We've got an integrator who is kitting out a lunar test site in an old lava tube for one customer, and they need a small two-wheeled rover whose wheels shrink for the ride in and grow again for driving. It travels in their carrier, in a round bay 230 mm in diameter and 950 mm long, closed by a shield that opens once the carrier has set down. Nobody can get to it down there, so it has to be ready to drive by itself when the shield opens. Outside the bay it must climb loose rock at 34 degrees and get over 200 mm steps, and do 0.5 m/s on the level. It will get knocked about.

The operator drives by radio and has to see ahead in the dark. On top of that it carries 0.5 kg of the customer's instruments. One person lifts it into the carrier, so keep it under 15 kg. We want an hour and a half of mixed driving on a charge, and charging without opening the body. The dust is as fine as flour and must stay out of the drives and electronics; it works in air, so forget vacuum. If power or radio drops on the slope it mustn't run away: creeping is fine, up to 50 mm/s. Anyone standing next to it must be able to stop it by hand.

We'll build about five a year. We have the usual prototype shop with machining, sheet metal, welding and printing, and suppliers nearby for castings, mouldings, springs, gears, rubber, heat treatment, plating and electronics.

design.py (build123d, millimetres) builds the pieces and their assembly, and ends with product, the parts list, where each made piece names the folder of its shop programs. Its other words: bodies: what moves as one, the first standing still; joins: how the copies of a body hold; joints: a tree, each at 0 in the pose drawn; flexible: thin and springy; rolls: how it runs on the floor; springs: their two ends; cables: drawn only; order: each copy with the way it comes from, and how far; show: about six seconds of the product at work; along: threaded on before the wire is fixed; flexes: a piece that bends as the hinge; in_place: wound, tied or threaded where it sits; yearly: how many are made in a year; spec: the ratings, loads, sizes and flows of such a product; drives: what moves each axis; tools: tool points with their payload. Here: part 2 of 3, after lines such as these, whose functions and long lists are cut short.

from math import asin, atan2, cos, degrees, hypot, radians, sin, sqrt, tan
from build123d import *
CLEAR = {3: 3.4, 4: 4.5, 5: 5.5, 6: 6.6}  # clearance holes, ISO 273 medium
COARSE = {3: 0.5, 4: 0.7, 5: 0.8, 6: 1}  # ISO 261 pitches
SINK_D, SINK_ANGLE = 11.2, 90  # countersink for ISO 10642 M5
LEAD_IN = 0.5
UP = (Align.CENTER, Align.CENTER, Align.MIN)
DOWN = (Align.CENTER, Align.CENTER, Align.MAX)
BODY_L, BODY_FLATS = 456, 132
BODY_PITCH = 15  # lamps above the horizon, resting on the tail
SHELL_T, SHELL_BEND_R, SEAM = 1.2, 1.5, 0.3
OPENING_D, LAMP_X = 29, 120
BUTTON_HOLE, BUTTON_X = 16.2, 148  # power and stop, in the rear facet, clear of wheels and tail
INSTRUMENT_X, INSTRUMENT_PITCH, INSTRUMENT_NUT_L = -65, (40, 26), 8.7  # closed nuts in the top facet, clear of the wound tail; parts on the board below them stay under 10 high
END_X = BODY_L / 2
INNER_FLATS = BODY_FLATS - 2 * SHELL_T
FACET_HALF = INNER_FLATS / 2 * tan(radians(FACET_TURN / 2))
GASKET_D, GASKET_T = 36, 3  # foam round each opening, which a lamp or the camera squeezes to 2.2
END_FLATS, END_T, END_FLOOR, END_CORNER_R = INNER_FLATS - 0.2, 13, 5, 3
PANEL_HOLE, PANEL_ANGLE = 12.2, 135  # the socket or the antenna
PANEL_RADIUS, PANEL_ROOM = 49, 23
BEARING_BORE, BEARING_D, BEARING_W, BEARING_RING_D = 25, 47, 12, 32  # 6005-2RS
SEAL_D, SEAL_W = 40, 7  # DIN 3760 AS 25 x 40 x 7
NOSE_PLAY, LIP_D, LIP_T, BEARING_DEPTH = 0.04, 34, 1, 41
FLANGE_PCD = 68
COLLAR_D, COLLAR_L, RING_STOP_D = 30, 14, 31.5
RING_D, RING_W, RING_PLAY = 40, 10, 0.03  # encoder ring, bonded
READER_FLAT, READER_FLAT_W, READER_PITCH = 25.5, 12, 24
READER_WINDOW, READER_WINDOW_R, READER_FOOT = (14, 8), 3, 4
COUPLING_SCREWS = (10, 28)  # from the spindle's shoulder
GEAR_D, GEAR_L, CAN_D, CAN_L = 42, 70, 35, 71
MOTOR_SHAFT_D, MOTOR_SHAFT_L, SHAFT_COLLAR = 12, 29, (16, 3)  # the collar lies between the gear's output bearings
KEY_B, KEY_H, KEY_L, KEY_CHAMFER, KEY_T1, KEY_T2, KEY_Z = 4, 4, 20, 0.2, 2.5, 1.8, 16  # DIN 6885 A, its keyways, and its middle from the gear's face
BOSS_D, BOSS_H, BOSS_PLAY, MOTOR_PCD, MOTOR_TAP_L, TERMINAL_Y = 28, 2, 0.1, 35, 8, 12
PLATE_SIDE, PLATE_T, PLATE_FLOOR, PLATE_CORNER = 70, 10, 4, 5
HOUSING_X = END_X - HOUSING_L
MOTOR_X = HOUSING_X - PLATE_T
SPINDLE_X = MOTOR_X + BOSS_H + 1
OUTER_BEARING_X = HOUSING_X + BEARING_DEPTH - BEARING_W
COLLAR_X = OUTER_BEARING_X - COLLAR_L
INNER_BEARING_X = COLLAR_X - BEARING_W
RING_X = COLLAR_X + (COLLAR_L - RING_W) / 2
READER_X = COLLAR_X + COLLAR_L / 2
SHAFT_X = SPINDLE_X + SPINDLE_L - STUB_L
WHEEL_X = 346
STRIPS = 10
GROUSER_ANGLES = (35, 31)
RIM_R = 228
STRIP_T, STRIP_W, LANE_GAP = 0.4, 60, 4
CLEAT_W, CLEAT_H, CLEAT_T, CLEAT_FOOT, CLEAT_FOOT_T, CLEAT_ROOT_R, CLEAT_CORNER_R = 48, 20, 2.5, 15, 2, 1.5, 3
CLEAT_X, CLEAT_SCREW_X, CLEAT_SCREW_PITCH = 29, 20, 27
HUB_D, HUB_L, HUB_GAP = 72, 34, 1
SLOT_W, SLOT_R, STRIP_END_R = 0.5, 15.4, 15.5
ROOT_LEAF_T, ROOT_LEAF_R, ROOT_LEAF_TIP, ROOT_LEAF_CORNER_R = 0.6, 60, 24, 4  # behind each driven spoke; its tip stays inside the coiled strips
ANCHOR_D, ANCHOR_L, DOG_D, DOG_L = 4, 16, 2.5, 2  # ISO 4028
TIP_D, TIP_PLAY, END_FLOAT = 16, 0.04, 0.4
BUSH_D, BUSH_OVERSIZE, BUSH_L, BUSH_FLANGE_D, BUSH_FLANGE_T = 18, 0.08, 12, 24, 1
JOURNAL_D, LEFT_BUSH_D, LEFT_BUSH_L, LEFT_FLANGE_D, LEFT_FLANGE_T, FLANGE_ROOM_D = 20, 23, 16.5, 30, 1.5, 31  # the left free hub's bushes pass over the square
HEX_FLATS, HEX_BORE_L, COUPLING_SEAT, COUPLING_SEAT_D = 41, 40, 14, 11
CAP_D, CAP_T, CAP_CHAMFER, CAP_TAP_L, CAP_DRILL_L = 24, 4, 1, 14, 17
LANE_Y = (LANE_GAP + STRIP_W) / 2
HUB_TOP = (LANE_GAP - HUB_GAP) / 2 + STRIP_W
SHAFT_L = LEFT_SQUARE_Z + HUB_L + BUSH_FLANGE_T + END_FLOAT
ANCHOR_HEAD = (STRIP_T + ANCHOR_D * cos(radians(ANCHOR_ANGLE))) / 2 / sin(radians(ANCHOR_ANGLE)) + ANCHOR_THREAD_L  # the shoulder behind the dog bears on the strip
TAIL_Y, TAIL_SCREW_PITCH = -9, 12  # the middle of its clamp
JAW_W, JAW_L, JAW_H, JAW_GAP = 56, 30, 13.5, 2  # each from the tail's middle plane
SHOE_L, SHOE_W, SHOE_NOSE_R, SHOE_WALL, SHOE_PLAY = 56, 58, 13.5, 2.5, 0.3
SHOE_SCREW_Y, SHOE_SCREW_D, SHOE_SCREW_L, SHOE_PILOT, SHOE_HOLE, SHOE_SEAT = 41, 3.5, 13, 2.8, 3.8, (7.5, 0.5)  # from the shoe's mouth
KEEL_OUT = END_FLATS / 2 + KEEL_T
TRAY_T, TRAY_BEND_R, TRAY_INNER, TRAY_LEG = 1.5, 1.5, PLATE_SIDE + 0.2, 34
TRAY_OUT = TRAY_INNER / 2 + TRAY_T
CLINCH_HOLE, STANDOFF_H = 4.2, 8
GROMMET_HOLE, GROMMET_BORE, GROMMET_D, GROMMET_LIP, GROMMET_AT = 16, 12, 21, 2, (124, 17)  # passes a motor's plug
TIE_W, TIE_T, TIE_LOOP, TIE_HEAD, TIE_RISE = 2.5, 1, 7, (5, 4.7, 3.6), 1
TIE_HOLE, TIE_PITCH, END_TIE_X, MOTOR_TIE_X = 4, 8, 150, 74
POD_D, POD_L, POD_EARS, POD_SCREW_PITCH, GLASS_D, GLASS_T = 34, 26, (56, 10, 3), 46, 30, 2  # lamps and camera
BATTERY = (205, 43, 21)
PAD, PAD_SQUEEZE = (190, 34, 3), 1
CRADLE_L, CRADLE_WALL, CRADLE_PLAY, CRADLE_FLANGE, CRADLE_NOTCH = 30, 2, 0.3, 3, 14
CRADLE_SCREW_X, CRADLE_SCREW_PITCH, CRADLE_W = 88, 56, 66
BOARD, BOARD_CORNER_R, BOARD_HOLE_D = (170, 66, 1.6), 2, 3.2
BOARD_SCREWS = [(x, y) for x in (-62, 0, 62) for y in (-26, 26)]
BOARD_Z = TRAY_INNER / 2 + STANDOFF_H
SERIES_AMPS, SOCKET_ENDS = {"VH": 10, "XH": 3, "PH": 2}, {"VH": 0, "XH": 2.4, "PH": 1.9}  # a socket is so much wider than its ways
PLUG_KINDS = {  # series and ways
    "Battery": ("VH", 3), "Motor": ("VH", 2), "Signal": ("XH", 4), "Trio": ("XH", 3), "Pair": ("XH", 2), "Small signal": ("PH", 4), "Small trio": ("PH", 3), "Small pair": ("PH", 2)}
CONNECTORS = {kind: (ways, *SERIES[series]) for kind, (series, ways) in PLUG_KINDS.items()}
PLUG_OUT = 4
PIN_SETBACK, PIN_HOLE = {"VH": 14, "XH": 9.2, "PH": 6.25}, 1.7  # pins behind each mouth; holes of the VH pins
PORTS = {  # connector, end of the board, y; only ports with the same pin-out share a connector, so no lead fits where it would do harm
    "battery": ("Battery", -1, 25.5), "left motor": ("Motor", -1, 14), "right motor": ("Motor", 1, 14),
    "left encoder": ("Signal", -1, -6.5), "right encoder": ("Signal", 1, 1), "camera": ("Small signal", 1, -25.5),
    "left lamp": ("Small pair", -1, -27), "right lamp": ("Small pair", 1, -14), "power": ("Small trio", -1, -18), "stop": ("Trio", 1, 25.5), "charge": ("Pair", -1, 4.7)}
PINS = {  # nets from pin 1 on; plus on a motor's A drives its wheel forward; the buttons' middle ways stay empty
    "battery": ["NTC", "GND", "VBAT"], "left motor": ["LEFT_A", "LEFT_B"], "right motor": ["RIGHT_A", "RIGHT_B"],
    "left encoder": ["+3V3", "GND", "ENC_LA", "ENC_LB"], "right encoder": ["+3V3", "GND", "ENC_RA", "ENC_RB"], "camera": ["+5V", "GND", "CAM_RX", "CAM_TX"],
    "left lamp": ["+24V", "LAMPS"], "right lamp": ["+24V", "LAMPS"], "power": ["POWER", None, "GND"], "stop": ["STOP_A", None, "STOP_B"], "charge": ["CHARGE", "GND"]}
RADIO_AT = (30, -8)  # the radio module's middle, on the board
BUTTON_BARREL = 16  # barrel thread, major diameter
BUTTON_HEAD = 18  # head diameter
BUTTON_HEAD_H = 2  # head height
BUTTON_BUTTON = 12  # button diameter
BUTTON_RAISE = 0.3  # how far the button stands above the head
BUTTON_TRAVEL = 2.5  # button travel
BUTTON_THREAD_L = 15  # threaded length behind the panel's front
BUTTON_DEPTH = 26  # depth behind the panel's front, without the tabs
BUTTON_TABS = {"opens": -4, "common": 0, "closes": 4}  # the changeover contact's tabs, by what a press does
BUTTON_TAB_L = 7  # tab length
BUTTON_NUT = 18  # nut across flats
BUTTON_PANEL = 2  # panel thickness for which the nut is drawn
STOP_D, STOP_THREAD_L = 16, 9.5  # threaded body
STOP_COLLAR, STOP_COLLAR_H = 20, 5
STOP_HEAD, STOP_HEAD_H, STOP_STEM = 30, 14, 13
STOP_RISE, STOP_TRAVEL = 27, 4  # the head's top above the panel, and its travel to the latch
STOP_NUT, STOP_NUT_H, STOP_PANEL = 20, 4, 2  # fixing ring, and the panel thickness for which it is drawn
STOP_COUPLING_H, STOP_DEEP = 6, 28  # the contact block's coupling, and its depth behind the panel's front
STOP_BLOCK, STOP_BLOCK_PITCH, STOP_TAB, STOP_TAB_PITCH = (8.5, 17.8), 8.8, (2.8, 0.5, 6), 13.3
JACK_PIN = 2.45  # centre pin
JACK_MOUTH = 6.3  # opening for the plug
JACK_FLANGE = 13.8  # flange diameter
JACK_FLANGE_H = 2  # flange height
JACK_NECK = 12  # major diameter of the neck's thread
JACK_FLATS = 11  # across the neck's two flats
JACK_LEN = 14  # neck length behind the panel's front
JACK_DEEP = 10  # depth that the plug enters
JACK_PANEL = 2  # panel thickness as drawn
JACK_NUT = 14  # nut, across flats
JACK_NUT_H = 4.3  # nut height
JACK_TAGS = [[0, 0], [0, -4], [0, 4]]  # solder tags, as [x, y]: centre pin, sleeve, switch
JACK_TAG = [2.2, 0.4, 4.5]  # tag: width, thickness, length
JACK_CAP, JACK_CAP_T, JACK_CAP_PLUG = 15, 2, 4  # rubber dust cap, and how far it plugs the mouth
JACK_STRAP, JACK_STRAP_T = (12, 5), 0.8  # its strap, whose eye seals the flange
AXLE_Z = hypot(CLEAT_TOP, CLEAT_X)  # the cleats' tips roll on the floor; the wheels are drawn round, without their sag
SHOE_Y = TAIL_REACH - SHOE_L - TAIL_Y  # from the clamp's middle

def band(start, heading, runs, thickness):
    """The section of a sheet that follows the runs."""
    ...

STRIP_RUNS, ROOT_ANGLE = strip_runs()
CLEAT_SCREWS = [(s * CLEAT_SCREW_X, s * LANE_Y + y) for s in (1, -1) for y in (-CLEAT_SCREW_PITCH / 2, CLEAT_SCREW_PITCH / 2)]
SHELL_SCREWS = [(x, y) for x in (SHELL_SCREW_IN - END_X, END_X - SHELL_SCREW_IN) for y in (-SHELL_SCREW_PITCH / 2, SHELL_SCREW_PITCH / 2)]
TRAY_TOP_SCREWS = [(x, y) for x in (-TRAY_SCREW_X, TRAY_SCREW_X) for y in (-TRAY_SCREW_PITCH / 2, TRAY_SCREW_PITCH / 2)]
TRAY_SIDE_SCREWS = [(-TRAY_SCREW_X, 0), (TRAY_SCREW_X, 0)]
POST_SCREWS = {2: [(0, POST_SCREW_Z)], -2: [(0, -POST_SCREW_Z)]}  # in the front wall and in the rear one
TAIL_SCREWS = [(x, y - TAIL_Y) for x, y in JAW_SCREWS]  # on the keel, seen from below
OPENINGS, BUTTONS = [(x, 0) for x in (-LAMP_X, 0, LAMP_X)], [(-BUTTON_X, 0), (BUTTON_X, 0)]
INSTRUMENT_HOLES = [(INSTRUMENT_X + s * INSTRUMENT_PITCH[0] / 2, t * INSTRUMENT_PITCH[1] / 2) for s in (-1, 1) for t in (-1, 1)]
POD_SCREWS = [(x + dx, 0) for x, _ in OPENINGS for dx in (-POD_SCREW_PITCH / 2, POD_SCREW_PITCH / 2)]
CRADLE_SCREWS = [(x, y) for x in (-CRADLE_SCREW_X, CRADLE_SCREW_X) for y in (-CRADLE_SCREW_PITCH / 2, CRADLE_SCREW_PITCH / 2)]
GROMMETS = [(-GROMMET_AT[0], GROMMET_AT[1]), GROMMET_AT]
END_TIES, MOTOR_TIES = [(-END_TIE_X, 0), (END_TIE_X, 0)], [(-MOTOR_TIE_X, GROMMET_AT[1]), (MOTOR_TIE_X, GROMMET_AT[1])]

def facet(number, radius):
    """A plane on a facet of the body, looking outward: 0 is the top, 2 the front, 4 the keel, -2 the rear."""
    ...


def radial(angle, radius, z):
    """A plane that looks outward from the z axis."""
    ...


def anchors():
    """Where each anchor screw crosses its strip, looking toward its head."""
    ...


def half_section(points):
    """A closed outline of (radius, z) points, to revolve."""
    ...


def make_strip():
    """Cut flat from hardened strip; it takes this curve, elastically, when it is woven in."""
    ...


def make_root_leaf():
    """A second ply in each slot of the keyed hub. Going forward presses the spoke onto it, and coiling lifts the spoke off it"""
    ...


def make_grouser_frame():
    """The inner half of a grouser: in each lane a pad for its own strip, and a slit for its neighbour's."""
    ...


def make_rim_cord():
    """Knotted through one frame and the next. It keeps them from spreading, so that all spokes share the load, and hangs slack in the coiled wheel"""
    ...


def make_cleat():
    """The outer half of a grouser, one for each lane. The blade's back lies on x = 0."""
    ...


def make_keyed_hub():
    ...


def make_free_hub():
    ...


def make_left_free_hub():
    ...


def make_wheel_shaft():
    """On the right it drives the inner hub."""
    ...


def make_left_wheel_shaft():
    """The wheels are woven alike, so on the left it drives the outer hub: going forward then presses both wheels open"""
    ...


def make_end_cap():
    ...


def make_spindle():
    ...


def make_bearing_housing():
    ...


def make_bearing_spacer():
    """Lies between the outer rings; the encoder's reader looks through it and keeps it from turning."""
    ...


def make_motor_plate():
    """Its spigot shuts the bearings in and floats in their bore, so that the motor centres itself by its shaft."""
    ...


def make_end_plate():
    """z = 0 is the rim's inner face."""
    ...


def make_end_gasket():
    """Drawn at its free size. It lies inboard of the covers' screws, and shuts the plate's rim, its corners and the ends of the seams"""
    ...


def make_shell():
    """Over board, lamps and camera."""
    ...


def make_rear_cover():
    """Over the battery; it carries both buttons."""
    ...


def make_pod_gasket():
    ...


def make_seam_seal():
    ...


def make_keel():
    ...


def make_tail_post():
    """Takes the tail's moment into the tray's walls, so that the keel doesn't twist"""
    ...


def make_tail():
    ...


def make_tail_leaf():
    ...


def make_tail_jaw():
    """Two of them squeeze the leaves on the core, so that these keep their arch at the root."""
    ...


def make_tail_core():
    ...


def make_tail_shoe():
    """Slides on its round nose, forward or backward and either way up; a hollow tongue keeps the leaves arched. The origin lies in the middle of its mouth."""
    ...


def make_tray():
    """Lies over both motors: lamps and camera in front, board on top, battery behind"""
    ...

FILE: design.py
def make_battery_cradle():
    """Covers one end of the pack; the origin lies on the tray between its screws"""
    length, width, height = BATTERY
    room_w, room_h, end = width + 2 * CRADLE_PLAY, height + PAD[2] - PAD_SQUEEZE, length / 2 + CRADLE_PLAY - CRADLE_SCREW_X
    with BuildPart() as cradle:
        with Locations((end + CRADLE_WALL - CRADLE_L / 2, 0, 0)):
            Box(CRADLE_L, room_w + 2 * CRADLE_WALL, room_h + CRADLE_WALL, align=UP)
            fillet(cradle.edges().filter_by(Axis.X).group_by(Axis.Z)[-1], CRADLE_WALL)
        with BuildSketch():
            RectangleRounded(CRADLE_L - 10, CRADLE_W, 4)
        extrude(amount=CRADLE_FLANGE)
        with Locations((end, 0, 0)):
            Box(CRADLE_L, room_w, room_h, align=(Align.MAX, Align.CENTER, Align.MIN), mode=Mode.SUBTRACT)
            Box(2 * CRADLE_WALL, CRADLE_NOTCH, room_h - 4, align=UP, mode=Mode.SUBTRACT)  # for the leads
        with GridLocations(0, CRADLE_SCREW_PITCH, 1, 2):
            Hole(CLEAR[3] / 2)
    return cradle.part


def make_battery_pad():
    with BuildPart() as pad:
        Box(*PAD, align=UP)
    return pad.part


def make_controller_board():
    with BuildPart() as board:
        with BuildSketch():
            RectangleRounded(*BOARD[:2], BOARD_CORNER_R)
            with Locations(*BOARD_SCREWS):
                Circle(BOARD_HOLE_D / 2, mode=Mode.SUBTRACT)
            for kind, end, y in PORTS.values():
                if PLUG_KINDS[kind][0] == "VH":
                    with Locations((end * (BOARD[0] / 2 - PIN_SETBACK["VH"]), y)), GridLocations(0, CONNECTORS[kind][1], 1, CONNECTORS[kind][0]):
                        Circle(PIN_HOLE / 2, mode=Mode.SUBTRACT)
        extrude(amount=BOARD[2])
    return board.part


# Bought units

def make_gearbox():
    with BuildPart() as box:
        Cylinder(GEAR_D / 2, GEAR_L, align=DOWN)
        chamfer(box.edges().filter_by(GeomType.CIRCLE), 0.4)
        with BuildSketch(Plane.XY.offset(-MOTOR_TAP_L - 1), Plane.XY.offset(2 - GEAR_L)):
            Circle(GEAR_D / 2)
            Circle(GEAR_D / 2 - 0.4, mode=Mode.SUBTRACT)
        extrude(amount=0.5, mode=Mode.SUBTRACT)  # joints of front cover, ring gear and motor flange
        Cylinder(BOSS_D / 2, BOSS_H, align=UP)
        with PolarLocations(MOTOR_PCD / 2, 4, 45):
            Hole(4 / 2, MOTOR_TAP_L)
        Cylinder(MOTOR_SHAFT_D / 2 + 0.1, 2 * MOTOR_TAP_L, mode=Mode.SUBTRACT)
        with Locations((0, 0, -MOTOR_TAP_L)):
            Cylinder(SHAFT_COLLAR[0] / 2 + 0.1, SHAFT_COLLAR[1] + 0.1, mode=Mode.SUBTRACT)
    return box.part


def make_motor():
    end = -GEAR_L - CAN_L
    with BuildPart() as motor:
        with Locations((0, 0, end)):
            Cylinder(CAN_D / 2, CAN_L, align=UP)
            fillet(motor.edges().group_by(Axis.Z)[0], 1.5)
            Cylinder(6, 2, align=DOWN)  # rear bearing
            with GridLocations(2 * TERMINAL_Y, 0, 2, 1):
                Box(0.5, 3.8, 6, align=DOWN)  # terminals
    return motor.part


def make_motor_shaft():
    with BuildPart() as shaft:
        with Locations((0, 0, -MOTOR_TAP_L)):
            Cylinder(MOTOR_SHAFT_D / 2, MOTOR_SHAFT_L + MOTOR_TAP_L, align=UP)
            Cylinder(SHAFT_COLLAR[0] / 2, SHAFT_COLLAR[1])
        chamfer(shaft.edges().group_by(Axis.Z)[-1], 0.4)
        with BuildSketch(radial(0, MOTOR_SHAFT_D / 2 - KEY_T1, KEY_Z)):
            SlotOverall(KEY_L, KEY_B)
        extrude(amount=KEY_H, mode=Mode.SUBTRACT)
    return shaft.part


def make_motor_key():
    with BuildPart() as key:
        with BuildSketch():
            SlotOverall(KEY_L, KEY_B)
        extrude(amount=KEY_H)
        chamfer(key.faces().sort_by(Axis.Z)[0].edges() + key.faces().sort_by(Axis.Z)[-1].edges(), KEY_CHAMFER)
    return key.part


def ring(bore, diameter, width, lead_in=0):
    with BuildPart() as part:
        Cylinder(diameter / 2, width, align=UP)
        Hole(bore / 2)
        if lead_in:
            chamfer(part.edges().filter_by(GeomType.CIRCLE).group_by(SortBy.RADIUS)[0], lead_in)
    return part.part


def make_bearing_inner_ring():
    return ring(BEARING_BORE, BEARING_RING_D, BEARING_W, LEAD_IN)


def make_bearing_outer_ring():
    with BuildPart() as outer:
        Cylinder(BEARING_D / 2, BEARING_W, align=UP)
        chamfer(outer.edges().filter_by(GeomType.CIRCLE), LEAD_IN)
        Hole(BEARING_RING_D / 2 + 0.05)
        with Locations((0, 0, 0), (0, 0, BEARING_W)):
            Cylinder(BEARING_D / 2 - 3.5, 0.6, mode=Mode.SUBTRACT)  # the seals lie below the rings' faces
    return outer.part


def make_shaft_seal():
    """The air side lies on z = 0. Drawn as fitted: as sold, its case is oversize and its lips undersize"""
    r, h, w = BEARING_BORE / 2, (SEAL_D - BEARING_BORE) / 2, SEAL_W
    case = [(0.93, 0), (1, 0.1), (1, 0.9), (0.93, 1), (0.76, 1), (0.72, 0.95), (0.72, 0.28)]
    lips = [(0.3, 0.28), (0.25, 0.42), (0.3, 0.56), (0.4, 0.66), (0.36, 0.88), (0.23, 0.95), (0, 0.72), (0.2, 0.28), (0.2, 0.18), (0, 0.1), (0, 0.04), (0.22, 0)]
    section = half_section([*[(r + a * h, b * w) for a, b in case], *[(r + a * w, b * w) for a, b in lips]])
    with BuildPart() as seal:
        revolve(section, Axis.Z)
    return seal.part


def make_encoder_ring():
    return ring(COLLAR_D, RING_D, RING_W, LEAD_IN / 2)


def make_encoder_reader():
    """z = 0 lies on the housing's flat; the nose reads the ring across 0.5."""
    with BuildPart() as reader:
        with BuildSketch():
            RectangleRounded(RING_W, READER_PITCH + 7, 2)
        extrude(amount=READER_FOOT)
        with GridLocations(0, READER_PITCH, 1, 2):
            Hole(CLEAR[3] / 2)
        with BuildSketch(Plane.XY.offset(RING_D / 2 + 0.5 - READER_FLAT)):
            RectangleRounded(READER_WINDOW[1] - 0.4, READER_WINDOW[0] - 0.4, READER_WINDOW_R)
        extrude(amount=12)
    return reader.part


def flanged_bush(bore, diameter, length, flange_d, flange_t):
    with BuildPart() as bush:
        Cylinder((diameter + BUSH_OVERSIZE) / 2, length - flange_t, align=DOWN)
        chamfer(bush.edges().sort_by(Axis.Z)[0], LEAD_IN)
        Cylinder(flange_d / 2, flange_t, align=UP)
        Hole(bore / 2 + 0.02)
    return bush.part


def make_hub_bush():
    return flanged_bush(TIP_D, BUSH_D, BUSH_L, BUSH_FLANGE_D, BUSH_FLANGE_T)


def make_left_hub_bush():
    return flanged_bush(JOURNAL_D, LEFT_BUSH_D, LEFT_BUSH_L, LEFT_FLANGE_D, LEFT_FLANGE_T)


def pod(mouth, floor, depth):
    """The case of a lamp or the camera, with its seat for the glass and two ears that are screwed down from the front."""
    with BuildPart() as case:
        Cylinder(POD_D / 2, POD_L, align=UP)
        chamfer(case.edges().filter_by(GeomType.CIRCLE), LEAD_IN)
        with Locations((0, 0, POD_L)):
            Hole(GLASS_D / 2, GLASS_T)
        with Locations((0, 0, POD_L - GLASS_T)):
            Cone(floor / 2, mouth / 2, depth, align=DOWN, mode=Mode.SUBTRACT)
        with BuildSketch():
            SlotOverall(*POD_EARS[:2])
        extrude(amount=POD_EARS[2])
        with GridLocations(POD_SCREW_PITCH, 0, 2, 1):
            Hole(CLEAR[3] / 2)
    return case.part


def disc(diameter, z, thickness):
    with BuildPart() as part:
        with Locations((0, 0, z)):
            Cylinder(diameter / 2, thickness, align=UP)
    return part.part


def make_lamp_reflector():
    return pod(GLASS_D - 2, 10, 12)


def make_lamp_led():
    return disc(8, POD_L - GLASS_T - 12, 3)


def make_glass():
    return disc(GLASS_D, POD_L - GLASS_T, GLASS_T)


def make_camera():
    return pod(GLASS_D - 2, 14, 5)


def make_battery():
    with BuildPart() as pack:  # two rows of three 18650 cells, and the protection board on edge beside them, in shrink sleeve
        with BuildSketch(Plane.YZ):
            with Locations((0, BATTERY[2] / 2)):
                RectangleRounded(*BATTERY[1:], 8)
        extrude(amount=BATTERY[0] / 2, both=True)
    return pack.part


def make_button_body():
    with BuildPart() as body:
        with Locations((0, 0, BUTTON_HEAD_H / 2)):
            Cylinder(BUTTON_HEAD / 2, BUTTON_HEAD_H)
        chamfer(body.edges().sort_by(Axis.Z)[-1], 0.8)
        with Locations((0, 0, -BUTTON_THREAD_L / 2)):
            Cylinder(BUTTON_BARREL / 2, BUTTON_THREAD_L)
        with Locations((0, 0, -BUTTON_DEPTH / 2)):
            Cylinder(BUTTON_BARREL / 2 - 1, BUTTON_DEPTH)  # plastic switch block
        with Locations(*[(x, 0, -BUTTON_DEPTH - BUTTON_TAB_L / 2) for x in BUTTON_TABS.values()]):
            Box(0.5, 2.8, BUTTON_TAB_L)
        with Locations(*[Location((x, 0, -BUTTON_DEPTH - BUTTON_TAB_L + 2), (0, 90, 0)) for x in BUTTON_TABS.values()]):
            Cylinder(0.6, 1, mode=Mode.SUBTRACT)
        with Locations((0, 0, BUTTON_HEAD_H - 2.6 - BUTTON_TRAVEL)):
            Cylinder(BUTTON_BUTTON / 2 + 0.1, 9, align=(Align.CENTER, Align.CENTER, Align.MIN), mode=Mode.SUBTRACT)
    return body.part


def make_button_button():
    with BuildPart() as button:
        with Locations((0, 0, BUTTON_HEAD_H - 2.5)):
            Cylinder(BUTTON_BUTTON / 2, 2.5 + BUTTON_RAISE, align=(Align.CENTER, Align.CENTER, Align.MIN))
        fillet(button.edges().sort_by(Axis.Z)[-1], 0.25)
    return button.part


def make_button_nut():
    with BuildPart() as nut:
        with BuildSketch(Plane.XY.offset(-BUTTON_PANEL)):
            RegularPolygon(BUTTON_NUT / 2, 6, major_radius=False)
            Circle(BUTTON_BARREL / 2 + 0.04, mode=Mode.SUBTRACT)
        extrude(amount=-3)
    return nut.part


def make_stop_body():
    with BuildPart() as body:
        Cylinder(STOP_COLLAR / 2, STOP_COLLAR_H, align=UP)
        fillet(body.edges().group_by(Axis.Z)[-1], 1.2)
        Cylinder(STOP_D / 2, STOP_THREAD_L, align=DOWN)
        with Locations((0, 0, STOP_COLLAR_H)):
            Hole(STOP_STEM / 2 + 0.15, STOP_TRAVEL + 1)
    return body.part


def make_stop_head():
    with BuildPart() as head:
        with Locations((0, 0, STOP_RISE)):
            Cylinder(STOP_HEAD / 2, STOP_HEAD_H, align=DOWN)
            fillet(head.edges().group_by(Axis.Z)[-1], STOP_HEAD_H / 2)
            fillet(head.edges().group_by(Axis.Z)[0], 1.5)
            Cylinder(STOP_STEM / 2, STOP_RISE - STOP_COLLAR_H + 0.8, align=DOWN)
    return head.part


def make_stop_nut():
    with BuildPart() as nut:
        with Locations((0, 0, -STOP_PANEL)):
            Cylinder(STOP_NUT / 2, STOP_NUT_H, align=DOWN)
        with PolarLocations(STOP_NUT / 2, 12):
            Hole(1)
        Hole(STOP_D / 2)
    return nut.part


def make_stop_contacts():
    with BuildPart() as contacts:
        with BuildSketch(Plane.XY.offset(-STOP_THREAD_L)):
            RectangleRounded(STOP_COLLAR, STOP_COLLAR, 2)
        extrude(amount=-STOP_COUPLING_H)
        with Locations((0, 0, -STOP_DEEP)), GridLocations(STOP_BLOCK_PITCH, 0, 2, 1):
            Box(*STOP_BLOCK, STOP_DEEP - STOP_THREAD_L, align=UP)
            with GridLocations(0, STOP_TAB_PITCH, 1, 2):
                Box(*STOP_TAB, align=DOWN)
    return contacts.part


def make_jack_body():
    with BuildPart() as body:
        Cylinder(JACK_NECK / 2, JACK_LEN, align=(Align.CENTER, Align.CENTER, Align.MAX))
        Box(JACK_NECK, JACK_FLATS, 2 * JACK_LEN, mode=Mode.INTERSECT)  # two flats keep it from turning
        Cylinder(JACK_FLANGE / 2, JACK_FLANGE_H, align=(Align.CENTER, Align.CENTER, Align.MIN))
        chamfer(body.edges().group_by(Axis.Z)[-1], 0.5)
        with Locations((0, 0, JACK_FLANGE_H)):
            Cylinder(JACK_MOUTH / 2, JACK_DEEP, align=(Align.CENTER, Align.CENTER, Align.MAX), mode=Mode.SUBTRACT)
    return body.part


def make_jack_metal():
    wide, thick, long = JACK_TAG
    with BuildPart() as metal:
        with Locations((0, 0, JACK_FLANGE_H - JACK_DEEP)):
            Cylinder(JACK_PIN / 2, JACK_DEEP - 1, align=(Align.CENTER, Align.CENTER, Align.MIN))
        fillet(metal.edges().group_by(Axis.Z)[-1], 0.3 * JACK_PIN)
        for x, y in JACK_TAGS:
            with Locations((x, y, -JACK_LEN - long / 2)):
                Box(wide, thick, long)
            with Locations(Location((x, y, -JACK_LEN - 0.65 * long), (90, 0, 0))):
                Cylinder(0.28 * wide, 2, mode=Mode.SUBTRACT)  # wire eye
    return metal.part


def make_jack_nut():
    with BuildPart() as nut:
        with BuildSketch(Plane.XY.offset(-JACK_PANEL)):
            RegularPolygon(JACK_NUT / 2, 6, major_radius=False, rotation=30)
            Circle(JACK_NECK / 2 + 0.02, mode=Mode.SUBTRACT)
        extrude(amount=-JACK_NUT_H)
    return nut.part


def make_jack_cap():
    """Drawn shut, with its strap bent double; z = 0 lies under the socket's flange."""
    reach, wide = JACK_STRAP
    strap = band((0, JACK_FLANGE_H + JACK_STRAP_T / 2), 0, [reach, (JACK_FLANGE_H / 2, 180), reach], JACK_STRAP_T)
    with BuildPart() as cap:
        with BuildSketch(Plane.XZ):
            add(strap)
        extrude(amount=wide / 2, both=True)
        Cylinder(JACK_CAP / 2, JACK_STRAP_T, align=DOWN)
        Hole(JACK_NECK / 2, JACK_STRAP_T)
        with Locations((0, 0, JACK_FLANGE_H)):
            Cylinder(JACK_CAP / 2, JACK_CAP_T, align=UP)
            Cylinder(JACK_MOUTH / 2 + 0.1, JACK_CAP_PLUG, align=DOWN)
            Hole(JACK_PIN / 2 + 0.2, JACK_CAP_PLUG)
    return cap.part

def make_antenna_nut():
    with BuildPart() as nut:
        with BuildSketch():
            RegularPolygon(7, 6, major_radius=False)
            Circle(6, mode=Mode.SUBTRACT)
        extrude(amount=-3)
    return nut.part


def make_antenna():
    with BuildPart() as antenna:
        Cylinder(9, 8, align=UP)
        fillet(antenna.edges().sort_by(Axis.Z)[-1], 4)
        Cylinder(6, 12, align=DOWN)
    return antenna.part


def make_grommet():
    with BuildPart() as grommet:
        with Locations((0, 0, GROMMET_LIP / 2), (0, 0, -TRAY_T - GROMMET_LIP / 2)):
            Cylinder(GROMMET_D / 2, GROMMET_LIP)
        fillet(grommet.edges().filter_by(GeomType.CIRCLE), 0.4 * GROMMET_LIP)
        Cylinder(GROMMET_HOLE / 2, TRAY_T, align=DOWN)
        Hole(GROMMET_BORE / 2)
        fillet(grommet.edges().filter_by(GeomType.CIRCLE).filter_by(lambda e: abs(e.radius - GROMMET_BORE / 2) < 0.01), 0.2 * GROMMET_LIP)
    return grommet.part


def make_cable_tie():
    """Closed round the leads and the bridge between two holes of the tray; the leads run along x."""
    inner, outer, (long, wide, high) = TIE_LOOP / 2, TIE_LOOP / 2 + TIE_T, TIE_HEAD
    with BuildPart() as tie:
        with BuildSketch(Plane.YZ):
            for radius, mode in ((outer, Mode.ADD), (inner, Mode.SUBTRACT)):
                Circle(radius, mode=mode)
                Rectangle(radius, radius, align=Align.MIN, mode=mode)
        extrude(amount=TIE_W / 2, both=True)
        with Locations((0, inner + TIE_T / 2, inner)):
            Box(wide, long, high, align=UP)
    return tie.part


def make_plug(kind):
    """Stands in its socket, whose mouth lies on x = 0; the rib keys and latches it."""
    ways, pitch, depth, height = CONNECTORS[kind]
    with BuildPart() as plug:
        with Locations((PLUG_OUT, 0, 0.8)):
            Box(depth / 2 + PLUG_OUT, ways * pitch - (1.2 if pitch > 3 else -0.8), height - 1.8, align=(Align.MAX, Align.CENTER, Align.MIN))
            Box(depth / 2 + PLUG_OUT, 2, height - 0.8, align=(Align.MAX, Align.CENTER, Align.MIN))
    return plug.part


def make_socket(kind):
    ways, pitch, depth, height = CONNECTORS[kind]
    plug = make_plug(kind)
    with BuildPart() as socket:
        Box(depth, ways * pitch + SOCKET_ENDS[PLUG_KINDS[kind][0]], height, align=(Align.MAX, Align.CENTER, Align.MIN))
        add(plug, mode=Mode.SUBTRACT)
    return socket.part


def make_screw(standard, d, length):
    key = {"ISO4762": {4: 3, 5: 4, 6: 5}, "ISO7380": {3: 2, 4: 2.5, 5: 3}, "ISO10642": {5: 3}}[standard][d]
    tip, top, socket = min(0.12 * d, 0.6), 0, 0.4 * d
    with BuildPart() as screw:
        Cylinder(d / 2, length, align=DOWN)
        chamfer(screw.edges().sort_by(Axis.Z)[0], tip)
        if standard == "ISO4762":
            top = d
            Cylinder((1.5 * d + 1) / 2, top, align=UP)
            chamfer(screw.edges().sort_by(Axis.Z)[-1], 0.08 * d)
        elif standard == "ISO7380":
            top = 0.55 * d
            with BuildSketch(Plane.XZ):
                with BuildLine():
                    Polyline((0.4 * d, top), (0, top), (0, 0), (0.95 * d, 0), (0.95 * d, 0.08 * d))
                    RadiusArc((0.4 * d, top), (0.95 * d, 0.08 * d), d)
                make_face()
            revolve(axis=Axis.Z)
        elif standard == "ISO10642":
            Cone(d / 2, SINK_D / 2, (SINK_D - d) / 2, align=DOWN)
        with BuildSketch(Plane.XY.offset(top)):
            RegularPolygon(key / 2, 6, major_radius=False)
        extrude(amount=-socket, mode=Mode.SUBTRACT)
    return screw.part


def make_anchor_screw():
    """Set screw with a dog point, ISO 4028."""
    r, dog = ANCHOR_D / 2, DOG_D / 2
    turned = half_section([(0, 0), (0, -ANCHOR_L), (dog, -ANCHOR_L), (dog, DOG_L - ANCHOR_L), (r, DOG_L - ANCHOR_L + r - dog), (r, 0)])
    with BuildPart() as screw:
        revolve(turned, Axis.Z)
        with BuildSketch():
            RegularPolygon(r / 2, 6, major_radius=False)
        extrude(amount=-2.5, mode=Mode.SUBTRACT)
    return screw.part


def make_shoe_screw():
    """Pan head with a cross recess, for plastics."""
    r = SHOE_SCREW_D / 2
    turned = half_section([(0, -SHOE_SCREW_L), (0.35, -SHOE_SCREW_L), (r, 2.8 - SHOE_SCREW_L), (r, 0), (3.3, 0), (3.3, 1.7), (2.25, 2.9), (0, 2.9)])
    with BuildPart() as screw:
        revolve(turned, Axis.Z)
        with BuildSketch(screw.faces().sort_by(Axis.Z)[-1]):
            Rectangle(SHOE_SCREW_D, 0.8)
            Rectangle(0.8, SHOE_SCREW_D)
        extrude(amount=-1.5, mode=Mode.SUBTRACT)
    return screw.part


def make_clinch_nut():
    with BuildPart() as nut:
        Cylinder(3.15, 1.5, align=UP)
        Cylinder(CLINCH_HOLE / 2, 0.9, align=DOWN)
        Hole(1.5)
    return nut.part


def make_instrument_nut():
    """A clinch nut with a closed end, which keeps the dust out"""
    with BuildPart() as nut:
        Cylinder(3.15, INSTRUMENT_NUT_L, align=UP)
        Cylinder(CLINCH_HOLE / 2, 0.9, align=DOWN)
        with Locations((0, 0, -0.9)):
            Cylinder(3 / 2, INSTRUMENT_NUT_L - 1, align=UP, mode=Mode.SUBTRACT)
    return nut.part


def make_standoff():
    return ring(3, CLINCH_HOLE, STANDOFF_H)


# Places. Of each pair the left comes first.

BODY = Location((0, 0, AXLE_Z), (-BODY_PITCH, 0, 0))
OUTWARD = [Plane((0, 0, 0), x_dir=(0, way, 0), z_dir=(way, 0, 0)).location for way in (-1, 1)]
SIDES = [BODY * outward for outward in OUTWARD]
WHEELS = [Pos(0, 0, AXLE_Z) * outward * Pos(0, 0, WHEEL_X) * Rot(0, 0, turn) for outward, turn in zip(OUTWARD, (GROUSER_ANGLES[0], 180 - GROUSER_ANGLES[1]))]
GROUSERS = [wheel * Rot(0, 0, k * 360 / STRIPS) * Plane((RIM_R, 0, 0), x_dir=(0, 1, 0), z_dir=(1, 0, 0)).location for wheel in WHEELS for k in range(STRIPS)]
OUTER_HUBS = [wheel * Rot(0, 0, ROOT_ANGLE) * Pos(0, 0, HUB_GAP / 2) for wheel in WHEELS]
INNER_HUBS = [wheel * Rot(180, 0, 0) * Rot(0, 0, ROOT_ANGLE) * Pos(0, 0, HUB_GAP / 2) for wheel in WHEELS]
KEYED_HUBS, FREE_HUBS, KEYED_LANES = [OUTER_HUBS[0], INNER_HUBS[1]], [INNER_HUBS[0], OUTER_HUBS[1]], (1, -1)
ROOT_LEAVES = [hub * Rot(0, 0, k * 360 / STRIPS) * Pos(0, STRIP_T / 2 + ROOT_LEAF_T, -HUB_GAP / 2) * Rot(90, 0, 0) for hub in KEYED_HUBS for k in range(STRIPS)]
SHAFTS = [wheel * Rot(0, 0, lane * ROOT_ANGLE) * Pos(0, 0, SHAFT_X - WHEEL_X) for wheel, lane in zip(WHEELS, KEYED_LANES)]
CAPS = [KEYED_HUBS[0] * Pos(0, 0, HUB_L), SHAFTS[1] * Pos(0, 0, SHAFT_L)]
SPINDLES = [shaft * Pos(0, 0, SPINDLE_X - SHAFT_X) for shaft in SHAFTS]
MOTOR_SHAFTS = [shaft * Pos(0, 0, MOTOR_X - SHAFT_X) for shaft in SHAFTS]
FLIP = Rot(180, 0, 0)


def both(x, place=Location()):
    """A station on each side of the body."""
    return [side * Pos(0, 0, x) * place for side in SIDES]


def on_facet(number, radius, places=((0, 0),)):
    return [BODY * facet(number, radius).location * Pos(x, y) for x, y in places]


def circle_of_four(x, circle, turn=Location()):
    return [side * Pos(0, 0, x) * hole * turn for side in SIDES for hole in PolarLocations(circle / 2, 4, 45)]


def seam(number, radius, turn=0):
    """The inside corner between a facet and the next."""
    return on_facet(number, radius)[0] * Rot(0, 0, turn) * Pos(0, FACET_HALF + INNER_FLATS / 2 - radius)


def ports(kind):
    return [BODY * Pos(end * BOARD[0] / 2, y, BOARD_Z + BOARD[2]) * Rot(0, 0, 90 - 90 * end) for name, end, y in PORTS.values() if name == kind]


POWER_AT, STOP_AT = on_facet(-2, BODY_FLATS / 2, BUTTONS)
CHARGE_HOLE, ANTENNA_AT = both(END_X, Rot(0, 0, PANEL_ANGLE) * Pos(PANEL_RADIUS, 0))
CHARGE_AT = CHARGE_HOLE * Rot(0, 0, 90) * Pos(0, 0, JACK_STRAP_T)
TAIL_AT, ROLL_OVER = BODY * Pos(0, TAIL_Y, -KEEL_OUT - JAW_H), Rot(0, 180, 0)
LEAVES, SHOE_AT = [TAIL_AT, TAIL_AT * ROLL_OVER], TAIL_AT * Pos(0, SHOE_Y)
LAMPS = on_facet(2, TRAY_OUT, [(-LAMP_X, 0), (LAMP_X, 0)])
READERS = both(0, radial(90, READER_FLAT, READER_X).location)
BEARINGS = [side * Pos(0, 0, x) for side in SIDES for x in (INNER_BEARING_X, OUTER_BEARING_X)]

if __name__ == "__main__":
    def copies(piece, places):
        return [place * piece for place in places]

    m3x6, m3x8, m4x8 = make_screw("ISO7380", 3, 6), make_screw("ISO7380", 3, 8), make_screw("ISO7380", 4, 8)
    m5x16, glass = make_screw("ISO10642", 5, 16), make_glass()
    assembly = Compound(children=[
        on_facet(2, 0)[0] * make_shell(),  # Shell-1
        *copies(make_instrument_nut(), [place * FLIP for place in on_facet(0, INNER_FLATS / 2, INSTRUMENT_HOLES)]),  # Instrument nut
        on_facet(-2, 0)[0] * make_rear_cover(),  # Rear cover-1
        on_facet(4, END_FLATS / 2)[0] * make_keel(),  # Keel-1
        TAIL_AT * make_tail(),  # Tail-1
        *copies(make_tail_leaf(), LEAVES),  # Tail leaf
        *copies(make_tail_jaw(), [TAIL_AT, TAIL_AT * Pos(0, 0, STRIP_T) * ROLL_OVER]),  # Tail jaw
        TAIL_AT * make_tail_core(),  # Tail core-1
        *copies(make_screw("ISO7380", 5, 40), on_facet(4, KEEL_OUT + 2 * JAW_H - STRIP_T, TAIL_SCREWS)),  # Tail screw
        BODY * make_tail_post(),  # Tail post-1
        *copies(m4x8, [place for k, places in POST_SCREWS.items() for place in on_facet(k, TRAY_OUT, places)]),  # Post screw
        SHOE_AT * make_tail_shoe(),  # Tail shoe-1
        SHOE_AT * Pos(0, SHOE_SCREW_Y, SHOE_NOSE_R - SHOE_SEAT[1]) * make_shoe_screw(),  # Shoe screw-1
        *copies(make_pod_gasket(), on_facet(2, INNER_FLATS / 2 - GASKET_T, OPENINGS)),  # Pod gasket
        *copies(make_seam_seal(), [seam(0, INNER_FLATS / 2), seam(4, END_FLATS / 2), seam(4, END_FLATS / 2, 180)]),  # Seam seal
        *copies(m4x8, [place for k in range(-3, 4) for place in on_facet(k, BODY_FLATS / 2, SHELL_SCREWS)]),  # Shell screw
        *copies(make_screw("ISO7380", 4, 10), on_facet(4, KEEL_OUT, SHELL_SCREWS)),  # Keel screw
        *copies(make_end_plate(), both(END_X - END_T)),  # End plate
        *copies(make_end_gasket(), both(END_X - END_T)),  # End gasket
        *copies(make_bearing_housing(), both(HOUSING_X)),  # Bearing housing
        *copies(make_screw("ISO7380", 5, 12), circle_of_four(END_X, FLANGE_PCD)),  # Housing screw
        *copies(make_shaft_seal(), both(END_X - LIP_T, FLIP)),  # Shaft seal
        *copies(make_bearing_outer_ring(), BEARINGS),  # Bearing outer ring
        *copies(make_bearing_inner_ring(), BEARINGS),  # Bearing inner ring
        *copies(make_bearing_spacer(), both(COLLAR_X)),  # Bearing spacer
        *copies(make_spindle(), SPINDLES),  # Spindle
        *copies(make_encoder_ring(), both(RING_X)),  # Encoder ring
        *copies(make_encoder_reader(), READERS),  # Encoder reader
        *copies(m3x8, [reader * Pos(0, way * READER_PITCH / 2, READER_FOOT) for reader in READERS for way in (-1, 1)]),  # Reader screw
        *copies(make_motor_plate(), both(MOTOR_X)),  # Motor plate
        *copies(make_screw("ISO4762", 5, 20), circle_of_four(MOTOR_X, FLANGE_PCD, FLIP)),  # Plate screw
        *copies(make_screw("ISO4762", 4, 10), circle_of_four(MOTOR_X + PLATE_FLOOR, MOTOR_PCD)),  # Motor screw
        *copies(make_gearbox(), both(MOTOR_X)),  # Gearbox
        *copies(make_motor(), both(MOTOR_X)),  # Motor
        *copies(make_motor_shaft(), MOTOR_SHAFTS),  # Motor shaft
        *copies(make_motor_key(), [shaft * radial(0, MOTOR_SHAFT_D / 2 - KEY_T1, KEY_Z).location for shaft in MOTOR_SHAFTS]),  # Motor key
        BODY * make_tray(),  # Tray-1
        *copies(m4x8, [*on_facet(0, TRAY_OUT, TRAY_TOP_SCREWS), *on_facet(2, TRAY_OUT, TRAY_SIDE_SCREWS), *on_facet(-2, TRAY_OUT, TRAY_SIDE_SCREWS)]),  # Tray screw
        *copies(make_grommet(), on_facet(0, TRAY_OUT, GROMMETS)),  # Grommet
        *copies(make_standoff(), on_facet(0, TRAY_INNER / 2, BOARD_SCREWS)),  # Standoff
        *copies(make_clinch_nut(), [place * FLIP for place in on_facet(-2, TRAY_INNER / 2, CRADLE_SCREWS) + on_facet(2, TRAY_INNER / 2, POD_SCREWS)]),  # Clinch nut
        *copies(make_cable_tie(), on_facet(0, TRAY_OUT + TIE_RISE, END_TIES) + [place * FLIP for place in on_facet(0, TRAY_INNER / 2 - TIE_RISE, MOTOR_TIES)]),  # Cable tie
        *copies(make_lamp_reflector(), LAMPS),  # Lamp reflector
        *copies(make_lamp_led(), LAMPS),  # Lamp LED
        *copies(glass, LAMPS),  # Lamp glass
        on_facet(2, TRAY_OUT)[0] * make_camera(),  # Camera-1
        on_facet(2, TRAY_OUT)[0] * glass,  # Camera window-1
        *copies(m3x6, on_facet(2, TRAY_OUT + POD_EARS[2], POD_SCREWS)),  # Pod screw
        on_facet(-2, TRAY_OUT)[0] * make_battery_pad(),  # Battery pad-1
        on_facet(-2, TRAY_OUT + PAD[2] - PAD_SQUEEZE)[0] * make_battery(),  # Battery-1
        *copies(make_battery_cradle(), [on_facet(-2, TRAY_OUT)[0] * Rot(0, 0, turn) * Pos(CRADLE_SCREW_X, 0) for turn in (180, 0)]),  # Battery cradle
        *copies(m3x6, on_facet(-2, TRAY_OUT + CRADLE_FLANGE, CRADLE_SCREWS)),  # Cradle screw
        on_facet(0, BOARD_Z)[0] * make_controller_board(),  # Controller board-1
        *copies(m3x6, on_facet(0, BOARD_Z + BOARD[2], BOARD_SCREWS)),  # Board screw
        *copies(make_socket("Battery"), ports("Battery")),  # Battery socket
        *copies(make_plug("Battery"), ports("Battery")),  # Battery plug
        *copies(make_socket("Motor"), ports("Motor")),  # Motor socket
        *copies(make_plug("Motor"), ports("Motor")),  # Motor plug
        *copies(make_socket("Signal"), ports("Signal")),  # Signal socket
        *copies(make_plug("Signal"), ports("Signal")),  # Signal plug
        *copies(make_socket("Pair"), ports("Pair")),  # Pair socket
        *copies(make_plug("Pair"), ports("Pair")),  # Pair plug
        *copies(make_socket("Trio"), ports("Trio")),  # Trio socket
        *copies(make_plug("Trio"), ports("Trio")),  # Trio plug
        *copies(make_socket("Small signal"), ports("Small signal")),  # Small signal socket
        *copies(make_plug("Small signal"), ports("Small signal")),  # Small signal plug
        *copies(make_socket("Small trio"), ports("Small trio")),  # Small trio socket
        *copies(make_plug("Small trio"), ports("Small trio")),  # Small trio plug
        *copies(make_socket("Small pair"), ports("Small pair")),  # Small pair socket
        *copies(make_plug("Small pair"), ports("Small pair")),  # Small pair plug
        POWER_AT * make_button_body(),  # Button switch-1
        POWER_AT * make_button_button(),  # Power button-1
        POWER_AT * Pos(0, 0, BUTTON_PANEL - SHELL_T) * make_button_nut(),  # Button nut-1
        STOP_AT * make_stop_body(),  # Stop collar-1
        STOP_AT * make_stop_head(),  # Stop button-1
        STOP_AT * Pos(0, 0, STOP_PANEL - SHELL_T) * make_stop_nut(),  # Stop nut-1
        STOP_AT * Rot(0, 0, 90) * make_stop_contacts(),  # Stop contacts-1
        CHARGE_AT * make_jack_body(),  # Charging socket-1
        CHARGE_AT * make_jack_metal(),  # Socket contacts-1
        CHARGE_AT * Pos(0, 0, JACK_PANEL - END_FLOOR - JACK_STRAP_T) * make_jack_nut(),  # Socket nut-1
        CHARGE_AT * make_jack_cap(),  # Socket cap-1
        ANTENNA_AT * make_antenna(),  # Antenna-1
        ANTENNA_AT * Pos(0, 0, -END_FLOOR) * make_antenna_nut(),  # Antenna nut-1
        SHAFTS[0] * make_left_wheel_shaft(),  # Left wheel shaft-1
        SHAFTS[1] * make_wheel_shaft(),  # Wheel shaft-1
        *copies(make_screw("ISO4762", 6, 20), [shaft * radial(90, COUPLING_SEAT, z).location for shaft in SHAFTS for z in COUPLING_SCREWS]),  # Coupling screw
        *copies(make_keyed_hub(), KEYED_HUBS),  # Keyed hub
        FREE_HUBS[0] * make_left_free_hub(),  # Left free hub-1
        FREE_HUBS[1] * make_free_hub(),  # Free hub-1
        *copies(make_left_hub_bush(), [FREE_HUBS[0] * end for end in (Pos(0, 0, LEFT_FLANGE_T - HUB_GAP) * FLIP, Pos(0, 0, HUB_TOP))]),  # Left hub bush
        *copies(make_hub_bush(), [FREE_HUBS[1] * end for end in (FLIP, Pos(0, 0, HUB_L))]),  # Hub bush
        *copies(make_end_cap(), CAPS),  # End cap
        *copies(m5x16, [cap * Pos(0, 0, CAP_T) for cap in CAPS]),  # Cap screw
        *copies(make_anchor_screw(), [hub * plane.offset(ANCHOR_HEAD).location for hub in KEYED_HUBS + FREE_HUBS for plane in anchors()]),  # Anchor screw
        *copies(make_strip(), GROUSERS),  # Strip
        *copies(make_root_leaf(), ROOT_LEAVES),  # Root leaf
        *copies(make_grouser_frame(), GROUSERS),  # Grouser frame
        *copies(make_rim_cord(), GROUSERS),  # Rim cord
        *copies(make_cleat(), [grouser * Rot(0, 0, turn) * Pos(CLEAT_X, LANE_Y, STRIP_T) for grouser in GROUSERS for turn in (0, 180)]),  # Cleat
        *copies(m3x6, [grouser * Pos(x, y, STRIP_T + CLEAT_FOOT_T) for grouser in GROUSERS for x, y in CLEAT_SCREWS]),  # Cleat screw
    ])


# What the shop needs to know

def named(piece, first=1, last=None):
    return [f"{piece}-{n}" for n in range(first, (last or first) + 1)]


def share(piece, count, side):
    """One side's copies of a piece that each side has count of."""
    return named(piece, side * count + 1, (side + 1) * count)


def spot(place, *point):
    return [round(v, 3) for v in (place * Pos(*point)).position]


def way(place, *direction):
    return [round(v, 5) for v in (place * Pos(*direction)).position - place.position]


def step(put, place, direction=(0, 0, 1), travel=30):
    return {"put": [put] if isinstance(put, str) else put, "from": way(place, *direction), "travel": travel}


def made(name, material, finish, **more):
    return {name: {"folder": name.lower().replace(" ", "_"), "material": material, "finish": finish, **more}}


def bought(name, finish, material, grams, *threads):
    return {"bought": name, "finish": finish, "material": material, "grams": grams, **({"threads": list(threads)} if threads else {})}


def thread(male, d, pitch, start, end):
    return {"male": male, "d": d, "pitch": pitch, "from": list(start), "to": list(end)}


def drive_steps(side):
    """A drive unit, from the spindle outward."""
    one = lambda piece: f"{piece}-{side + 1}"
    name, frame, spindle, inward = ("left", "right")[side], SIDES[side], SPINDLES[side], (0, 0, -1)
    rings = [[f"Bearing {ring} ring-{2 * side + n}" for ring in ("inner", "outer")] for n in (1, 2)]
    unit, nut = ((["Charging socket-1", "Socket contacts-1", "Socket cap-1"], "Socket nut-1"), ("Antenna-1", "Antenna nut-1"))[side]
    return [
        {"group": f"{name} spindle", "steps": [
            {"put": [one("Spindle")]}, step(one("Encoder ring"), frame, inward, 45), step(rings[0], frame, inward), step(one("Bearing spacer"), frame, travel=80),
            step(rings[1], frame, travel=65)]},
        {"group": f"{name} motor", "steps": [
            {"put": [one("Gearbox"), one("Motor"), one("Motor shaft")]}, step(one("Motor key"), spindle, (1, 0, 0), 10),
            step(one("Motor plate"), frame, travel=40), step(share("Motor screw", 4, side), frame, travel=40)]},
        {"group": f"{name} end", "steps": [{"put": [one("End plate")]}, step(unit, frame, travel=45), step(nut, frame, inward, 35), step(one("End gasket"), frame, inward, 15)]},
        {"group": f"{name} drive", "steps": [
            {"put": [one("Bearing housing")]}, step(one("Shaft seal"), frame, inward, 55), step(f"@{name} spindle", frame, inward, 100),
            step(one("Encoder reader"), frame, (0, 1, 0), 25), step(share("Reader screw", 2, side), frame, (0, 1, 0), 20),
            step(f"@{name} motor", frame, inward, 40), step(share("Plate screw", 4, side), frame, inward),
            step(f"@{name} end", frame, travel=70), step(share("Housing screw", 4, side), frame, travel=20)]}]


def wheel_steps(side):
    """The frames stand on a ring jig round the hubs. Each strip is clamped in its grouser while it is still flat, so that its neck is never bent;
    only then are its ends led through the next frames into the hubs. With an end on its slot's floor and its edge flush with the nose, the eyes lie under the screws.
    The jig sets the cords' length: each is drawn taut, and its figure-eight knots are pulled tight and sealed with epoxy."""
    one = lambda piece: f"{piece}-{side + 1}"
    name, frame, numbers = ("left", "right")[side], WHEELS[side], range(side * STRIPS, (side + 1) * STRIPS)
    inner, outer = (one("Keyed hub"), f"@{name} free hub")[::-KEYED_LANES[side]]
    steps = [{"put": [WHEEL_SHAFTS[side]]}, step(inner, frame, travel=105), step(outer, frame, travel=40), step(one("End cap"), frame, travel=35), step(one("Cap screw"), frame, travel=45),
             *[step(f"Grouser frame-{n + 1}", GROUSERS[n]) for n in numbers]]
    for n in numbers:
        steps += [{"put": [f"Strip-{n + 1}"], "in_place": "threaded"}, step(share("Cleat", 2, n), GROUSERS[n]), step(share("Cleat screw", 4, n), GROUSERS[n], travel=15)]
    for n, plane in zip(numbers, anchors()[::2]):
        steps += [step(f"Root leaf-{n + 1}", ROOT_LEAVES[n], (1, 0, 0), 22), step(share("Anchor screw", 2, n), KEYED_HUBS[side] * plane.location, travel=22)]
    steps += [step(share("Anchor screw", 2, 2 * STRIPS + n), FREE_HUBS[side] * plane.location, travel=22) for n, plane in zip(numbers, anchors()[::2])]
    steps += [{"put": [f"Rim cord-{n + 1}"], "in_place": "tied"} for n in numbers]
    hub, *bushes = BUSHED_HUBS[side]
    return [{"group": f"{name} free hub", "steps": [{"put": [hub]}, step(bushes[0], FREE_HUBS[side], (0, 0, -1), 20), step(bushes[1], FREE_HUBS[side], travel=45)]},
            {"group": f"{name} wheel", "steps": steps}]


def wheel_body(side):
    single = ("Spindle", "Motor key", "Encoder ring", "Motor shaft", "Keyed hub", "End cap", "Cap screw")
    counts = {**dict.fromkeys(single, 1), "Bearing inner ring": 2, "Coupling screw": 2, "Anchor screw": 2 * STRIPS,
              "Strip": STRIPS, "Root leaf": STRIPS, "Grouser frame": STRIPS, "Rim cord": STRIPS, "Cleat": 2 * STRIPS, "Cleat screw": 4 * STRIPS}
    return [WHEEL_SHAFTS[side], *[copy for piece, count in counts.items() for copy in share(piece, count, side)]]


def strip_tip(grouser, lane):
    radius = STRIP_END_R + 1
    return spot(grouser, lane * radius * sin(radians(ROOT_ANGLE)), lane * HUB_L / 2, radius * cos(radians(ROOT_ANGLE)) - RIM_R)


def cable(d, colour, *stops):
    """Stops are (x, y, z) and a direction, in the body's coordinates."""
    return {"d": d, "finish": f"{colour} plastic", "through": [["body", spot(BODY, *point), way(BODY, *Vector(*along).normalized())] for point, along in stops]}


def pin_y(port, net):
    """Where a net's pin lies across the board. The sockets at the left end are turned round, so their pins count toward -y."""
    kind, end, y = PORTS[port]
    ways, pitch, _, _ = CONNECTORS[kind]
    return y + end * (PINS[port].index(net) - (ways - 1) / 2) * pitch


def plug_end(port, net=None):
    """Where a lead enters its plug: at its net's pin, or a sheathed cable in the middle."""
    kind, end, y = PORTS[port]
    return (end * (BOARD[0] / 2 + PLUG_OUT), pin_y(port, net) if net else y, BOARD_Z + BOARD[2] + CONNECTORS[kind][3] / 2), (-end, 0, 0)


def panel_tag(end, y_sign, depth, outward):
    """A tag behind a panel hole of an end plate."""
    reach = (PANEL_RADIUS + outward) * sin(radians(PANEL_ANGLE))
    return (end * (END_X - depth), y_sign * reach, reach), (-end, 0, 0)


def end_tie(end, y, rise):
    return (end * END_TIE_X, y, TRAY_OUT + rise), (-end, 0, 0)

def harness():
    cables, wire_z, under = [], BOARD_Z + 6, TRAY_INNER / 2 - 1.5
    for end, side in ((-1, "left"), (1, "right")):
        inward, out, tags = (-end, 0, 0), (end, 0, 0), MOTOR_X - GEAR_L - CAN_L - 4
        for pin, colour, motor_net, lamp_net in zip((-0.5, 0.5), ("red", "black"), PINS[f"{side} motor"], PINS[f"{side} lamp"]):
            gx, gy = end * GROMMET_AT[0], GROMMET_AT[1] + 2.4 * pin
            grommet = (gx, gy) if end > 0 else (gx + 2.4 * pin, GROMMET_AT[1])  # the left pair makes half a twist in it
            cables.append(cable(2, colour, ((end * tags, 2 * pin * TERMINAL_Y, 1.5), (0, 0, 1)), ((end * tags, 5 + 22 * pin, 17), (0, 0.2 - 0.4 * pin, 1)),
                                ((end * 52, gy + 6 * pin - 3, 31), (end, 0.2 - 0.4 * pin, 0.15)), ((end * MOTOR_TIE_X, gy, under), out), ((gx - end * 12, gy, 25.5), out),
                                ((*grommet, TRAY_OUT), (0, 0, 1)), ((gx - end * 13, GROMMET_AT[1] + 2.4 * pin * end, wire_z + 2), inward), plug_end(f"{side} motor", motor_net)))
            cables.append(cable(1.4, colour, ((end * LAMP_X + 3 * pin, -TRAY_OUT - 7, POD_D / 2), (0, 0, 1)), ((end * LAMP_X + 3 * pin, -TRAY_OUT - 5, 35), (0, 0.3, 1)),
                                ((end * (LAMP_X - 8), -30 + 3 * pin * end, wire_z - 2), (-end, 1, 0.3)), plug_end(f"{side} lamp", lamp_net)))
        cables.append(cable(3, "grey", ((end * READER_X, 0, READER_FLAT + 7), (0, 0, 1)), ((end * (READER_X - 16), 0, wire_z), inward), end_tie(end, 0, 1.6), plug_end(f"{side} encoder")))
    for upper, (net, place, colour) in enumerate((("CHARGE", 0, "red"), ("GND", -JACK_TAGS[1][1], "black"))):  # the centre pin is plus
        cables.append(cable(1.4, colour, panel_tag(-1, 1, JACK_LEN - JACK_STRAP_T + JACK_TAG[2] - 0.5, place), ((-178, 23, 42.5 + 2.5 * upper), (1, -1, 0.1)),
                            end_tie(-1, 2.3 - 0.5 * upper, 0.8 + 2.1 * upper), ((-118, pin_y("charge", net), wire_z + 3 * upper), (1, 0, 0.1)), plug_end("charge", net)))
    buttons = {  # end, side of the tie, depth and height of the tabs, their places and colours; the leads' loop lets the rear cover come off
        "power": (-1, -1, BUTTON_DEPTH + BUTTON_TAB_L - 1, 1, (BUTTON_TABS["closes"], BUTTON_TABS["common"]), ("white", "black")),
        "stop": (1, 1, STOP_DEEP + STOP_TAB[2] - 1, STOP_BLOCK_PITCH / 2 + 1, (-STOP_TAB_PITCH / 2, STOP_TAB_PITCH / 2), ("yellow", "yellow"))}
    for port, (end, y_sign, depth, height, places, colours) in buttons.items():
        for upper, (net, place, colour) in enumerate(zip(filter(None, PINS[port]), places, colours)):
            x = end * BUTTON_X + place
            cables.append(cable(1.4, colour, ((x, BODY_FLATS / 2 - depth, height), (0, 0, 1)), ((x, TRAY_OUT + 3, 12), (0, 1, 0.5)), ((x + end * 4, 50, 26), (0.3 * end, 0, 1)),
                                ((end * (164 + 3 * upper), 26, 53), (0.3 * end, -1, 0.3)), ((end * (172 + 3 * upper), 4 * y_sign, 49), (0, -0.5, -1)),
                                end_tie(end, y_sign * (2.3 - 0.5 * upper), 0.8 + 2.1 * upper), ((end * 118, pin_y(port, net), wire_z + 3 * upper), (-end, 0.2 * y_sign, 0.1)),
                                plug_end(port, net)))
    pack = TRAY_OUT + PAD[2] - PAD_SQUEEZE + 7
    for pin, net, d, colour in ((-1, "VBAT", 2.4, "red"), (0, "GND", 2.4, "black"), (1, "NTC", 1.8, "white")):
        cables.append(cable(d, colour, ((-BATTERY[0] / 2, pack, -3.5 * pin), (-1, 0, 0)), ((-122 - 3 * pin, pack, 20), (0, 0, 1)), ((-122 - 3 * pin, pack - 4, 38), (0, -0.6, 1)),
                            ((-106, PORTS["battery"][2] + 3 + 3.5 * pin, wire_z), (1, -0.4, 0)), plug_end("battery", net)))
    cables.append(cable(2.6, "grey", ((POD_D / 2, -TRAY_OUT - 7, 0), (1, 0, 0)), ((70, -TRAY_OUT - 7, 14), (1, 0, 0.6)), ((98, -TRAY_OUT - 8, 26), (1, 0, 0.4)),
                        ((114, -36, 39), (0, 1, 1)), ((101, -26, 47), (-1, 0.15, 0.15)), plug_end("camera")))
    cables.append(cable(1.4, "brown", panel_tag(1, -1, 12, 0), ((178, -23, 44), (-1, 1, 0.1)), end_tie(1, -2.3, 0.8), ((105, -2, wire_z + 7), (-1, 0.2, 0.1)), ((70, 4, wire_z + 7), (-1, 0, 0)), ((46, 4, wire_z + 1), (-1, -0.1, -0.3)),
                        ((RADIO_AT[0] + 6, RADIO_AT[1] + 7, BOARD_Z + BOARD[2] + 2), (-1, -0.8, -0.3))))
    return cables


GEAR_MOTOR = "planetary gear motor 42 mm with ceramic axles, coreless 35 mm motor, 24 V, 156 to 1, 22 rpm, 15 N m"
ENCODER = "magnetic encoder ring and reader 40, bore 30, 3.3 V, A and B, 16384 steps"
LAMP = "LED spot lamp 24 V 3 W, 34 x 26, with two ears"
CAMERA = "serial camera module 5 V 0.5 W, sealed, 34 x 26, with two ears"
BUTTON = "panel push button 16 mm, latching, flush, 3 A"
STOP = "emergency stop button 16 mm, 30 mm head, twist release, 1 NC"
CHARGING = "DC barrel socket, panel 5.5 x 2.5, M12, 24 V 5 A, with tethered dust cap"
ANTENNA = "screw-mount antenna 2.4 GHz, M12, with coaxial lead"
PLUGS = {kind: f"JST {series} {ways}-way connector, {SERIES_AMPS[series]} A" for kind, (series, ways) in PLUG_KINDS.items()}
SCREWS = {
    "Tail screw": "ISO7380 M5x40", "Post screw": "ISO7380 M4x8", "Shoe screw": "TAPPING 3.5x13", "Shell screw": "ISO7380 M4x8", "Keel screw": "ISO7380 M4x10", "Housing screw": "ISO7380 M5x12",
    "Reader screw": "ISO7380 M3x8", "Plate screw": "ISO4762 M5x20", "Motor screw": "ISO4762 M4x10", "Tray screw": "ISO7380 M4x8", "Standoff": "STANDOFF M3x8",
    "Clinch nut": "CLINCH M3", "Pod screw": "ISO7380 M3x6", "Cradle screw": "ISO7380 M3x6", "Board screw": "ISO7380 M3x6", "Coupling screw": "ISO4762 M6x20",
    "Cap screw": "ISO10642 M5x16", "Cleat screw": "ISO7380 M3x6"}
MOTOR_THREADS = [thread(False, 4, COARSE[4], spot(hole, 0, 0, 0), spot(hole, 0, 0, -MOTOR_TAP_L)) for hole in PolarLocations(MOTOR_PCD / 2, 4, 45)]
ALLOY, STRONG_ALLOY, SHEET, SPRING_STEEL = "aluminium 6061-T6", "aluminium 7075-T6", "aluminium 5052-H32", "spring steel"
SOCKETS = [f"{kind} socket-{n + 1}" for kind in CONNECTORS for n in range(len(ports(kind)))]
ARMS = list(enumerate(("left", "right")))
WHEEL_SHAFTS = ["Left wheel shaft-1", "Wheel shaft-1"]
BUSHED_HUBS = [["Left free hub-1", *named("Left hub bush", 1, 2)], ["Free hub-1", *named("Hub bush", 1, 2)]]
LOCKED = [  # screws of the turning parts, and what they are threaded into
    *[(copy, hub) for h, hub in enumerate(named("Keyed hub", 1, 2) + [hub for hub, *_ in BUSHED_HUBS]) for copy in share("Anchor screw", 2 * STRIPS, h)],
    *[(copy, f"Grouser frame-{n + 1}") for n in range(2 * STRIPS) for copy in share("Cleat screw", 4, n)],
    *[(copy, f"Spindle-{side + 1}") for side, _ in ARMS for copy in share("Coupling screw", 2, side)],
    *zip(named("Cap screw", 1, 2), WHEEL_SHAFTS)]

product = {
    "name": "Two-wheeled transformable lunar rover",
    "yearly": 5,
